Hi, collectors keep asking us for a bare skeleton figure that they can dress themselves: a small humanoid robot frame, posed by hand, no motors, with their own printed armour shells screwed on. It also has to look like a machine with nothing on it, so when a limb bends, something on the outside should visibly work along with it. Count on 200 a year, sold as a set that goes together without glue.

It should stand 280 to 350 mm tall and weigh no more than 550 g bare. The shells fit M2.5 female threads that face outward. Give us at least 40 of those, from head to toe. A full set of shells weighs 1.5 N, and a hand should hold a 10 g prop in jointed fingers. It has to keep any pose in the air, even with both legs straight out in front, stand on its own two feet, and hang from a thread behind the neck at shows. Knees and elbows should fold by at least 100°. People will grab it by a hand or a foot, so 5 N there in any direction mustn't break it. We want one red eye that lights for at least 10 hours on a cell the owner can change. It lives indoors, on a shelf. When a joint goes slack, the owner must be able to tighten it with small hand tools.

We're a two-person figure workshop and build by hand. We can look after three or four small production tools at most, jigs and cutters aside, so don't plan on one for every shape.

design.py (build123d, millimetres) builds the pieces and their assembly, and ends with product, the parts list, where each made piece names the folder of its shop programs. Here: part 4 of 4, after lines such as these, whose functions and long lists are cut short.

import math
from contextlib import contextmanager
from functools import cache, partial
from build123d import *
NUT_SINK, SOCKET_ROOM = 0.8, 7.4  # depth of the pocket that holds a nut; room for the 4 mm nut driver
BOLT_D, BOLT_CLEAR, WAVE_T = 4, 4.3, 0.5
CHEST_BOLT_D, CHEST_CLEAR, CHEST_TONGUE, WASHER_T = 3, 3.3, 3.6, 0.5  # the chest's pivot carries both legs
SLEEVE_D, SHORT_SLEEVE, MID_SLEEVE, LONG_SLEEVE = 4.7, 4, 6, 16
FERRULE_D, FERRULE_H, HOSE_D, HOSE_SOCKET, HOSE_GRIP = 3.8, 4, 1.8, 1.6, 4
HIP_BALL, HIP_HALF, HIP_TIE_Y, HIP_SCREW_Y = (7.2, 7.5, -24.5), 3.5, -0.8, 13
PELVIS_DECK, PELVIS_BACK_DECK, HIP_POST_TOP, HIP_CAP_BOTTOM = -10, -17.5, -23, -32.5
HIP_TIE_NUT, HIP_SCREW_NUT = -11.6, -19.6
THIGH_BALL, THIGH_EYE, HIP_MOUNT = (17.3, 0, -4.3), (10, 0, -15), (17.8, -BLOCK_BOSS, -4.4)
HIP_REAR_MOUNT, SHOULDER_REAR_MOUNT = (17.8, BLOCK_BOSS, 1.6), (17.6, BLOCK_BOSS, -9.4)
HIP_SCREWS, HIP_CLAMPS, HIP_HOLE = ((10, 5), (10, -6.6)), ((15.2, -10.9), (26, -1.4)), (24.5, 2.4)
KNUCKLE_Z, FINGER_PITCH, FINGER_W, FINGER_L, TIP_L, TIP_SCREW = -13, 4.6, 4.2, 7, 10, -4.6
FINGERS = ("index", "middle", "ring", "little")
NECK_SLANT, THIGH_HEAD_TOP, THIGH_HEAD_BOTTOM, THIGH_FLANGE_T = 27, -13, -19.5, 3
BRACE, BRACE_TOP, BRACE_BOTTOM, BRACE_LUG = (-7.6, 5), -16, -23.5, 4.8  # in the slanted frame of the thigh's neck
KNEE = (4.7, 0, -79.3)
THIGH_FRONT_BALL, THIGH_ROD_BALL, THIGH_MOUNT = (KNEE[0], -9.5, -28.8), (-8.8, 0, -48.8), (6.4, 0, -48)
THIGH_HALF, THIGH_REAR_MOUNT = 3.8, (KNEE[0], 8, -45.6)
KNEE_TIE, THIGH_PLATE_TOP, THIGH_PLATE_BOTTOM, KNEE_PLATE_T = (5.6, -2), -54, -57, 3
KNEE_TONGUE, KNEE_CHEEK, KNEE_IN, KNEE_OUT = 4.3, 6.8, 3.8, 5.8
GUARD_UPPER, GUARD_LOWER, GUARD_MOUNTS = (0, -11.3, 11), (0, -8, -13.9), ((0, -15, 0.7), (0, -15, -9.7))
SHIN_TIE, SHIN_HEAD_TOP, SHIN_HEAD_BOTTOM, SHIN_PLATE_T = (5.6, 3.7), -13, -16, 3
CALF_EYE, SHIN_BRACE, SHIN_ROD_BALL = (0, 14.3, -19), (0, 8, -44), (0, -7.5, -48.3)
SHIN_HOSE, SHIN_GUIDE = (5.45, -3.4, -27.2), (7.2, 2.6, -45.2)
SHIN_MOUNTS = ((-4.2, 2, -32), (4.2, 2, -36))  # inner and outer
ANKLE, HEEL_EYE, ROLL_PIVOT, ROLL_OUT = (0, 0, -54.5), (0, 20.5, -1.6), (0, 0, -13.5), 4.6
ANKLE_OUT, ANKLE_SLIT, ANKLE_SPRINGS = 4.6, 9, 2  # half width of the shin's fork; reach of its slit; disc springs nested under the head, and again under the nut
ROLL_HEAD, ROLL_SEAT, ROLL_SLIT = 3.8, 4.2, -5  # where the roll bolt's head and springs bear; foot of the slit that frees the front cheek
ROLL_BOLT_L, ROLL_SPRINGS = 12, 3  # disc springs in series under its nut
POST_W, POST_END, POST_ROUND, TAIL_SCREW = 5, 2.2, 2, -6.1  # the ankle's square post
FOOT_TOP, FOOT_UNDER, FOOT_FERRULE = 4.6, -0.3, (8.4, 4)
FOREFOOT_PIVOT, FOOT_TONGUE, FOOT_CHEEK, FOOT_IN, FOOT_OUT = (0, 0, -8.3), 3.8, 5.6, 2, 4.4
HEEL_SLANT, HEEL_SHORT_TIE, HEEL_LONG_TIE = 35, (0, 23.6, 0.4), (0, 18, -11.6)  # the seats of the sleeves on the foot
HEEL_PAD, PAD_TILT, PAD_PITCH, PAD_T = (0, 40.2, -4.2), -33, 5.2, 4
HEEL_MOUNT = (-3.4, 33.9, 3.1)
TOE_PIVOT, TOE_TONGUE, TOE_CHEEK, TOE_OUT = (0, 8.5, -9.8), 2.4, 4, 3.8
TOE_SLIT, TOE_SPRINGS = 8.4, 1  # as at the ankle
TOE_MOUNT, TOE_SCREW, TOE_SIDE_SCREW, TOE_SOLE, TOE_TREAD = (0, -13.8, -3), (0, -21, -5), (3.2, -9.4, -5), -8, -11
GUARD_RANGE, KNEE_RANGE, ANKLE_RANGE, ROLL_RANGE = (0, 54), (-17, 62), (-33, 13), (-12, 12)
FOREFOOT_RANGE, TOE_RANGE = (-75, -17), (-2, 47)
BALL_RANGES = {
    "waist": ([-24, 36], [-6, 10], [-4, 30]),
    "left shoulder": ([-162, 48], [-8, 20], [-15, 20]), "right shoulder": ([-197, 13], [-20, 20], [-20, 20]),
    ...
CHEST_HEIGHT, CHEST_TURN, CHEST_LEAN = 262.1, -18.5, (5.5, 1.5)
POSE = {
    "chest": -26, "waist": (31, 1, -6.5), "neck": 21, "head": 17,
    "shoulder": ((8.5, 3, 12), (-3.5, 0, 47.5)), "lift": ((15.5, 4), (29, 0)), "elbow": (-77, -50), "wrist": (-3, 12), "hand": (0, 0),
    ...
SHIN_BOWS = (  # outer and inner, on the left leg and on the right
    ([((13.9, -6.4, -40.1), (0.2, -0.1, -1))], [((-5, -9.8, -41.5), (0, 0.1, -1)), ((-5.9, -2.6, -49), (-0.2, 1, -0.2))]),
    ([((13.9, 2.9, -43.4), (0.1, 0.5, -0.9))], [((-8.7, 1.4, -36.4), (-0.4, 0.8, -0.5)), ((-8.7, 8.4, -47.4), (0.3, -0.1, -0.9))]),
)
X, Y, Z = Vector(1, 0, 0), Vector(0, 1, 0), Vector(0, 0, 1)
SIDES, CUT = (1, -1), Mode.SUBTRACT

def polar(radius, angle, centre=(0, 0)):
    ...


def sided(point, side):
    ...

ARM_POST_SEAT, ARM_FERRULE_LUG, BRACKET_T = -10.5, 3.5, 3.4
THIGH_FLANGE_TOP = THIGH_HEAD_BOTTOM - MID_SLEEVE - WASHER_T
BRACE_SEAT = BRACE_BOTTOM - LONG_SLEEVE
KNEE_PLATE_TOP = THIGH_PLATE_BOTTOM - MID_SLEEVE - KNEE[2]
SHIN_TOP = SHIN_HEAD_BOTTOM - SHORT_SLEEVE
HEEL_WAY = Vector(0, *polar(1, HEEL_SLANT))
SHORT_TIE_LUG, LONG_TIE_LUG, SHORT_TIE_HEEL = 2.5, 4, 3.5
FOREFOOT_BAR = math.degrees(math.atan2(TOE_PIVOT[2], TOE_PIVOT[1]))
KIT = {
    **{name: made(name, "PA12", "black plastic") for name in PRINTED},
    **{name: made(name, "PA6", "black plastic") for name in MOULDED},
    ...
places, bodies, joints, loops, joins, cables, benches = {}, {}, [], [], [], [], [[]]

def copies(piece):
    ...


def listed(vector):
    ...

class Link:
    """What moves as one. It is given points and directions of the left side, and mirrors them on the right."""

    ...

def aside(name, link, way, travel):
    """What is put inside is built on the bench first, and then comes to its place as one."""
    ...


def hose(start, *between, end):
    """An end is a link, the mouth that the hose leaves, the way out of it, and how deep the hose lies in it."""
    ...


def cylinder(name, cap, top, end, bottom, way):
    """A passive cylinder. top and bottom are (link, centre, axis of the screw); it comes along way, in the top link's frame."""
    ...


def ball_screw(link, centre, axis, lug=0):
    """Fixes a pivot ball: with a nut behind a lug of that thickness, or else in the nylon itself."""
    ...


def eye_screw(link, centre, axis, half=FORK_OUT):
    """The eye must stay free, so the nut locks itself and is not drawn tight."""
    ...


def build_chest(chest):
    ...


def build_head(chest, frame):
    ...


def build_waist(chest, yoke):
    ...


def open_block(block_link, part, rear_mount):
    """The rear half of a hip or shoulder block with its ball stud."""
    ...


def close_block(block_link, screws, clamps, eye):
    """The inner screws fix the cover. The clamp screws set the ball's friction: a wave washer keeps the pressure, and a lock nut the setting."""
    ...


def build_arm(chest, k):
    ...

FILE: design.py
def build_foot(ankle, k):
    side = ankle.hand.lower()
    foot = ankle.hinged(f"{side} foot", ROLL_PIVOT, Y, POSE["roll"][k])
    forefoot = foot.hinged(f"{side} forefoot", FOREFOOT_PIVOT, X, POSE["forefoot"][k])
    toe = forefoot.hinged(f"{side} toe", TOE_PIVOT, X, POSE["toe"][k])
    pad = foot.moved(HEEL_PAD, (PAD_TILT, 0, 0))
    body = foot.put("Foot")
    with aside(f"{side} ankle", ankle, Z, 14):
        link = ankle.put("Ankle post")
        ankle.put("Ankle tail", Y, 5)
        ankle.screw((0, -POST_W / 2, TAIL_SCREW), -Y, 10, forming=True)
    foot.stand("Roll bolt", Y * ROLL_HEAD, Y, ROLL_BOLT_L, [13.3 * Y, -1.5 * Z, 12 * X])
    foot.stand("Lock nut", foot.disc_springs(-Y * ROLL_SEAT, -Y, ROLL_SPRINGS), -Y, 4)
    ends = [foot.ferrule((s * FOOT_FERRULE[0], FOOT_FERRULE[1], FOOT_TOP), Z, FOOT_TOP - FOOT_UNDER, nut=True) for s in SIDES]
    foot.sleeve(HEEL_SHORT_TIE, HEEL_WAY, MID_SLEEVE)
    foot.sleeve(HEEL_LONG_TIE, HEEL_WAY, LONG_SLEEVE)
    with aside(f"{side} heel", foot, HEEL_WAY, 10):
        foot.put("Heel")
        for s in SIDES:
            pad.sleeve((0, s * PAD_PITCH / 2, 0), -Z, MID_SLEEVE)
        pad.put("Heel pad", -Z, 8)
        for s in SIDES:
            pad.screw((0, s * PAD_PITCH / 2, -MID_SLEEVE - PAD_T), -Z, 14, forming=True)
        foot.mount(HEEL_MOUNT, -X)
    foot.bolted(Vector(HEEL_SHORT_TIE) + HEEL_WAY * (MID_SLEEVE + SHORT_TIE_HEEL), HEEL_WAY, SHORT_TIE_HEEL + MID_SLEEVE + SHORT_TIE_LUG, black=True)
    foot.screw(Vector(HEEL_LONG_TIE) - HEEL_WAY * LONG_TIE_LUG, -HEEL_WAY, 25, forming=True)
    with aside(f"{side} toe", forefoot, (0, *polar(1, FOREFOOT_BAR - 20)), 12):
        tip = toe.put("Toe")
        toe.mount(TOE_MOUNT, Z)
        toe.bolted(TOE_SCREW, Z, TOE_SCREW[2] - TOE_SOLE - 1, black=True)
        for s in SIDES:
            toe.bolted(sided(TOE_SIDE_SCREW, s), Z, TOE_SIDE_SCREW[2] - TOE_SOLE, black=True, across=Y)
        instep = forefoot.put("Forefoot", (0, *polar(1, FOREFOOT_BAR + 180)), 10)
        toe.standing_bolt((0, 0, 0), TOE_OUT, TOE_SPRINGS, black=True)
    foot.main_bolt(FOREFOOT_PIVOT, FOOT_OUT)
    foot.hinge(f"{side} ankle roll", ROLL_RANGE, body, link)
    forefoot.hinge(f"{side} forefoot", FOREFOOT_RANGE, body, instep)
    toe.hinge(f"{side} toe", TOE_RANGE, tip, instep)
    return link, ends

def build_leg(pelvis, k):
    side = pelvis.hand.lower()
    (turn, roll, swing), (spread, twist) = POSE["hip"][k], POSE["spread"][k]
    hip = pelvis.balled(f"{side} hip", HIP_BALL, (0, 0, turn), (0, roll, 0), (swing, 0, 0))
    thigh = hip.balled(f"{side} thigh", THIGH_BALL, (0, -spread, 0), (0, 0, twist))
    neck, knee = thigh.moved(turn=(0, -NECK_SLANT, 0)), thigh.moved(KNEE)
    guard = thigh.hinged(f"{side} knee guard", KNEE, X, POSE["guard"][k])
    shin = guard.hinged(f"{side} shin", (0, 0, 0), X, POSE["knee"][k])
    ankle = shin.hinged(f"{side} ankle", ANKLE, X, POSE["ankle"][k])
    with aside(f"{side} leg", pelvis, -Z, 15):
        stud = open_block(hip, "hip", HIP_REAR_MOUNT)
        with aside(f"{side} thigh and shin", hip, -Y, 20):
            thigh.put(f"{thigh.hand} thigh")
            neck.stand("Sleeve washer", (0, 0, THIGH_FLANGE_TOP), Z, 8)
            neck.sleeve((0, 0, THIGH_FLANGE_TOP + WASHER_T), Z, MID_SLEEVE)
            neck.sleeve((*BRACE, BRACE_SEAT), Z, LONG_SLEEVE)
            ball = neck.limb_stud(neck.put(f"{thigh.hand} thigh head", Z, 10))
            neck.screw((0, 0, THIGH_FLANGE_TOP - THIGH_FLANGE_T), -Z, 14)
            neck.bolted((*BRACE, BRACE_TOP), Z, BRACE_TOP - BRACE_SEAT + BRACE_LUG, black=True)
            for s in SIDES:
                knee.sleeve((s * KNEE_TIE[0], KNEE_TIE[1], KNEE_PLATE_TOP + MID_SLEEVE), -Z, MID_SLEEVE)
            tongue = knee.put("Knee end", -Z, 10)
            for s in SIDES:
                knee.bolted((s * KNEE_TIE[0], KNEE_TIE[1], KNEE_PLATE_TOP - KNEE_PLATE_T), -Z, KNEE_PLATE_T + MID_SLEEVE + THIGH_PLATE_TOP - THIGH_PLATE_BOTTOM - NUT_SINK,
                            across=Y, nut_way=[Z, 8 * s * X])
            thigh.mount(THIGH_MOUNT, X)
            thigh.mount(THIGH_REAR_MOUNT, Y)
            with aside(f"{side} knee guard", knee, -Z, 15):
                cheeks = guard.put("Knee guard")
                for at in GUARD_MOUNTS:
                    guard.mount(at, -Y)
            with aside(f"{side} shin", shin, (0, *polar(1, 270 + sum(KNEE_RANGE) / 2 - shin.angle)), 15):
                bone = shin.put("Shin")
                shin.sleeve(SHIN_BRACE, Z, LONG_SLEEVE, Y)
                shin.screw(Vector(SHIN_BRACE) - Z * BRACE_LUG, -Z, 25, forming=True, black=True)
                for s in SIDES:
                    shin.sleeve((s * SHIN_TIE[0], SHIN_TIE[1], SHIN_TOP), Z, SHORT_SLEEVE)
                head = shin.put("Shin head", Z, 10)
                for s in SIDES:
                    shin.bolted((s * SHIN_TIE[0], SHIN_TIE[1], SHIN_HEAD_TOP), Z, SHIN_HEAD_TOP - SHIN_TOP + SHIN_PLATE_T - NUT_SINK, black=True, across=X)
                for at in SHIN_MOUNTS:
                    shin.mount(at, X * math.copysign(1, at[0]))
                with aside(f"{side} foot", ankle, -Z, 10):
                    link, ends = build_foot(ankle, k)
                shin.standing_bolt(ANKLE, ANKLE_OUT, ANKLE_SPRINGS)
                top, bottom = (shin, CALF_EYE, X), (ankle, HEEL_EYE, X)
                cylinder(f"{side} calf", "Eye cap", top, "Eye end", bottom, [5.8 * Y, 16 * X])
                eye_screw(*top)
                eye_screw(*bottom)
                for end, s, bows in zip(ends, SIDES, SHIN_BOWS[k]):
                    hose((shin, sided(SHIN_HOSE, s), -Z, HOSE_GRIP), *((shin, *bow) for bow in bows), end=end)
            guard.main_bolt((0, 0, 0), KNEE_OUT)
            top, bottom = (thigh, THIGH_FRONT_BALL, -Y), (guard, GUARD_UPPER, X)
            cylinder(f"{side} thigh", "Ball cap", top, "Knee rod end", bottom, -Y + 0.6 * Z)
            ball_screw(*top)
            eye_screw(*bottom, KNEE_OUT)
            top, bottom = (guard, GUARD_LOWER, X), (shin, SHIN_ROD_BALL, -Y)
            cylinder(f"{side} shin", "Eye cap", top, "Ball end", bottom, -0.6 * Y - Z)
            eye_screw(*top, KNEE_OUT)
            ball_screw(*bottom)
        top, bottom = (hip, THIGH_EYE, -Y), (thigh, THIGH_ROD_BALL, -Y)
        cylinder(f"{side} groin", "Swivel cap", top, "Ball end", bottom, -Y)
        ball_screw(*bottom, lug=BRACKET_T)
        cover = hip.put(f"{hip.hand} hip cover", -Y, 10)
        close_block(hip, HIP_SCREWS, HIP_CLAMPS, THIGH_EYE)
        hip.mount(HIP_MOUNT, -Y)
    seat = HIP_CAP_BOTTOM + 1
    pelvis.sleeve((HIP_BALL[0], HIP_TIE_Y, HIP_POST_TOP), -Z, MID_SLEEVE)
    cap = pelvis.moved((HIP_BALL[0], 0, 0)).put("Hip cap", -Z, 10)
    pelvis.bolted((HIP_BALL[0], HIP_TIE_Y, seat), -Z, HIP_TIE_NUT - seat, black=True, across=Y, nut_way=[2 * Z, X + 0.6 * Y, 6.4 * Y, 15 * X])
    pelvis.stand("Small wave washer", (HIP_BALL[0], HIP_SCREW_Y, seat + WAVE_T), -Z, 4)
    pelvis.bolted((HIP_BALL[0], HIP_SCREW_Y, seat), -Z, HIP_SCREW_NUT - seat, black=True, across=X, nut_way=[2.4 * Z, 10 * Y], lock=True)
    hip.ball(f"{side} hip", hip.way(X), cap, stud)
    thigh.ball(f"{side} leg spread", hip.way(-Y), cover, ball)
    guard.hinge(f"{side} upper knee", GUARD_RANGE, cheeks, tongue)
    shin.hinge(f"{side} lower knee", KNEE_RANGE, cheeks, head)
    ankle.hinge(f"{side} ankle", ANKLE_RANGE, bone, link)


def grip(side, *angles):
    return {f"{side} {finger} {k + 1}": angle for finger in FINGERS for k, angle in enumerate(angles)}


def show():
    guard = {"head turn": -40, "neck": -18, "chest bend": 8, "waist.turn": 18, "left shoulder.turn": -25, "left elbow": -25,
             "right shoulder.turn": -75, "right elbow": -50, "right thumb 1": -25, **grip("right", 25, 35, 15)}
    stride = {"head turn": 15, "neck": -10, "waist.turn": -12, "waist.lean": 10, "left shoulder.turn": 30, "left arm lift.turn": 16, "left elbow": 20,
              "right shoulder.turn": -130, "right elbow": 35, "right thumb 1": -25, **grip("right", 25, 35, 15),
              "left hip.turn": -55, "left upper knee": 15, "left lower knee": 65, "left ankle": -35, "left forefoot": -20, "left toe": -20,
              "right hip.turn": 55, "right lower knee": -65, "right ankle": 28}
    spread = {"head turn": -17, "neck": -28, "chest bend": -10, "left shoulder.turn": -120, "left arm lift.turn": 25, "left elbow": 55, "left wrist twist": -35, "left thumb 1": -30,
              "right shoulder.turn": -155, "right arm lift.turn": 12, "right elbow": 28, "right wrist bend": -20, "right thumb 1": -30, **grip("left", -12, -28, -28),
              "left leg spread.turn": 22, "left ankle roll": -8, "right hip.turn": 45, "right leg spread.turn": 20, "right lower knee": -65, "right upper knee": -8, "right ankle": 28}
    rest = dict.fromkeys([*guard, *stride, *spread, *(f"{ball}.{way}" for ball in BALL_RANGES for way in ("tilt", "lean"))], 0)
    return [{"light": True, "seconds": 0.5}, *({"move": {**rest, **pose}, "seconds": 1.6} for pose in (guard, stride, spread, rest))]


def build_figure():
    chest = Link("chest", Pos(0, 0, CHEST_HEIGHT) * Rot(0, 0, CHEST_TURN) * Rot(*CHEST_LEAN, 0))
    yoke, frame = build_chest(chest)
    pelvis = build_waist(chest, yoke)
    for k, s in enumerate(SIDES):
        build_leg(pelvis.on(s), k)
    build_head(chest, frame)
    for k, s in enumerate(SIDES):
        build_arm(chest.on(s), k)
    return frame


if __name__ == "__main__":
    hanger = build_figure()
    assembly = Compound(children=[
        *copies("Yoke"),  # Yoke
        *copies("Chest frame"),  # Chest frame
        *copies("Shoulder cap"),  # Shoulder cap
        *copies("Collar"),  # Collar
        *copies("Neck"),  # Neck
        *copies("Skull"),  # Skull
        *copies("Skull lid"),  # Skull lid
        *copies("Temple plate"),  # Temple plate
        *copies("Waist top"),  # Waist top
        *copies("Waist base"),  # Waist base
        *copies("Waist clamp"),  # Waist clamp
        *copies("Pelvis"),  # Pelvis
        *copies("Hip cap"),  # Hip cap
        *copies("Arm clamp"),  # Arm clamp
        *copies("Knuckle bar"),  # Knuckle bar
        *copies("Knee end"),  # Knee end
        *copies("Knee guard"),  # Knee guard
        *copies("Shin head"),  # Shin head
        *copies("Shin"),  # Shin
        *copies("Ankle tail"),  # Ankle tail
        *copies("Foot"),  # Foot
        *copies("Heel"),  # Heel
        *copies("Heel pad"),  # Heel pad
        *copies("Forefoot"),  # Forefoot
        *copies("Toe"),  # Toe
        *copies("Swivel cap"),  # Swivel cap
        *copies("Eye end"),  # Eye end
        *copies("Knee rod end"),  # Knee rod end
        *copies("Left hip body"),  # Left hip body
        *copies("Right hip body"),  # Right hip body
        *copies("Left hip cover"),  # Left hip cover
        *copies("Right hip cover"),  # Right hip cover
        *copies("Left shoulder body"),  # Left shoulder body
        *copies("Right shoulder body"),  # Right shoulder body
        *copies("Left shoulder cover"),  # Left shoulder cover
        *copies("Right shoulder cover"),  # Right shoulder cover
        *copies("Left upper arm"),  # Left upper arm
        *copies("Right upper arm"),  # Right upper arm
        *copies("Left forearm"),  # Left forearm
        *copies("Right forearm"),  # Right forearm
        *copies("Left forearm plate"),  # Left forearm plate
        *copies("Right forearm plate"),  # Right forearm plate
        *copies("Left wrist"),  # Left wrist
        *copies("Right wrist"),  # Right wrist
        *copies("Left palm"),  # Left palm
        *copies("Right palm"),  # Right palm
        *copies("Left thigh head"),  # Left thigh head
        *copies("Right thigh head"),  # Right thigh head
        *copies("Left thigh"),  # Left thigh
        *copies("Right thigh"),  # Right thigh
        *copies("Finger link"),  # Finger link
        *copies("Fingertip"),  # Fingertip
        *copies("Cylinder collar"),  # Cylinder collar
        *copies("Ball end"),  # Ball end
        *copies("Ball cap"),  # Ball cap
        *copies("Eye cap"),  # Eye cap
        *copies("Short sleeve"),  # Short sleeve
        *copies("Mid sleeve"),  # Mid sleeve
        *copies("Long sleeve"),  # Long sleeve
        *copies("Fat sleeve"),  # Fat sleeve
        *copies("Barrel"),  # Barrel
        *copies("Neck ring"),  # Neck ring
        *copies("Twist bush"),  # Twist bush
        *copies("Ankle post"),  # Ankle post
        *copies("Short ball stud"),  # Short ball stud
        *copies("Long ball stud"),  # Long ball stud
        *copies("Rod"),  # Rod
        *copies("Eye board"),  # Eye board
        *copies("Nut"),  # Nut
        *copies("Lock nut"),  # Lock nut
        *copies("Thumb nut"),  # Thumb nut
        *copies("Wave washer"),  # Wave washer
        *copies("Chest washer"),  # Chest washer
        *copies("Chest bolt"),  # Chest bolt
        *copies("Chest lock nut"),  # Chest lock nut
        *copies("Roll bolt"),  # Roll bolt
        *copies("Short bolt"),  # Short bolt
        *copies("Long bolt"),  # Long bolt
        *copies("Flange nut"),  # Flange nut
        *copies("Shell mount"),  # Shell mount
        *copies("Head shell mount"),  # Head shell mount
        *copies("Hexagon spacer"),  # Hexagon spacer
        *copies("Crest rod"),  # Crest rod
        *copies("Hose ferrule"),  # Hose ferrule
        *copies("Pivot ball"),  # Pivot ball
        *copies("Finger pin"),  # Finger pin
        *copies("Knuckle pin"),  # Knuckle pin
        *copies("Eye lamp"),  # Eye lamp
        *copies("Cell"),  # Cell
        *copies("Cell clip"),  # Cell clip
        *copies("Switch body"),  # Switch body
        *copies("Switch lever"),  # Switch lever
        *copies("Chest wave washer"),  # Chest wave washer
        *copies("Sleeve washer"),  # Sleeve washer
        *copies("Stop dowel"),  # Stop dowel
        *copies("Small wave washer"),  # Small wave washer
        *copies("Insert"),  # Insert
        *copies("Twist screw"),  # Twist screw
        *copies("Screw retainer"),  # Screw retainer
        *copies("Twist spring"),  # Twist spring
        *copies("Twist washer"),  # Twist washer
        *copies("Neck screw"),  # Neck screw
        *copies("Disc spring"),  # Disc spring
        *copies("Stud washer"),  # Stud washer
        *copies("Clamp bolt"),  # Clamp bolt
        *copies("Black forming screw 2x4"),  # Black forming screw 2x4
        *copies("Black forming screw 2x5"),  # Black forming screw 2x5
        *copies("Black forming screw 2x6"),  # Black forming screw 2x6
        *copies("Black forming screw 2x8"),  # Black forming screw 2x8
        *copies("Black forming screw 2x10"),  # Black forming screw 2x10
        *copies("Black forming screw 2x20"),  # Black forming screw 2x20
        *copies("Black forming screw 2x25"),  # Black forming screw 2x25
        *copies("Black screw M2x4"),  # Black screw M2x4
        *copies("Black screw M2x5"),  # Black screw M2x5
        *copies("Black screw M2x6"),  # Black screw M2x6
        *copies("Black screw M2x10"),  # Black screw M2x10
        *copies("Black screw M2x12"),  # Black screw M2x12
        *copies("Black screw M2x14"),  # Black screw M2x14
        *copies("Black screw M2x16"),  # Black screw M2x16
        *copies("Black screw M2x18"),  # Black screw M2x18
        *copies("Black screw M2x20"),  # Black screw M2x20
        *copies("Black screw M2x22"),  # Black screw M2x22
        *copies("Black screw M2x25"),  # Black screw M2x25
        *copies("Black screw M2x28"),  # Black screw M2x28
        *copies("Black screw M2x30"),  # Black screw M2x30
        *copies("Forming screw 2x4"),  # Forming screw 2x4
        *copies("Forming screw 2x5"),  # Forming screw 2x5
        *copies("Forming screw 2x10"),  # Forming screw 2x10
        *copies("Forming screw 2x14"),  # Forming screw 2x14
        *copies("Forming screw 2x16"),  # Forming screw 2x16
        *copies("Forming screw 2x25"),  # Forming screw 2x25
        *copies("Micro screw"),  # Micro screw
        *copies("Screw M2x4"),  # Screw M2x4
        *copies("Screw M2x6"),  # Screw M2x6
        *copies("Screw M2x8"),  # Screw M2x8
        *copies("Screw M2x10"),  # Screw M2x10
        *copies("Screw M2x12"),  # Screw M2x12
        *copies("Screw M2x14"),  # Screw M2x14
        *copies("Thumb-tip screw"),  # Thumb-tip screw
    ])
    product = {
        "name": "Ragna Frame RF02 posable skeleton figure",
        "yearly": 200,
        "pieces": {piece: KIT[piece][1] for piece in places},
        "bodies": bodies,
        "joins": joins,
        # No axis has a drive. Each is held by the friction of the two pieces under holds_by, which its screw, bolt or spring pin presses together.
        # A ball's three ranges hold one at a time and end at or short of where its neighbours meet; only the limbs' balls have stops of their own
        "joints": joints,
        "loops": loops,
        # The only circuit lies on the eye board: 3 V cell, switch, 680 ohms, lamp, under 2 mA.
        # The cables are solid rubber cords that carry nothing. After the last step of the order they are screwed 2.5 deep into their ferrules
        # and pushed 4 deep into their sockets, which are 0.2 tight; the belly's two slide in their guides instead
        "cables": cables,
        "order": benches[0],
        "show": show(),
        "stands": False,
        "mounted": [hanger],
        "tools": [{"on": f"{hand} palm-1", "at": listed((places[f"{hand} palm"][0] * Pos(0, 0, KNUCKLE_Z)).position), "payload_kg": 0.01} for hand in ("Left", "Right")],  # a small prop
        "carries": [{"on": ["Yoke-1"], "newtons": 1.5}],  # a set of shells
        "spec": {"grams": 464},
    }
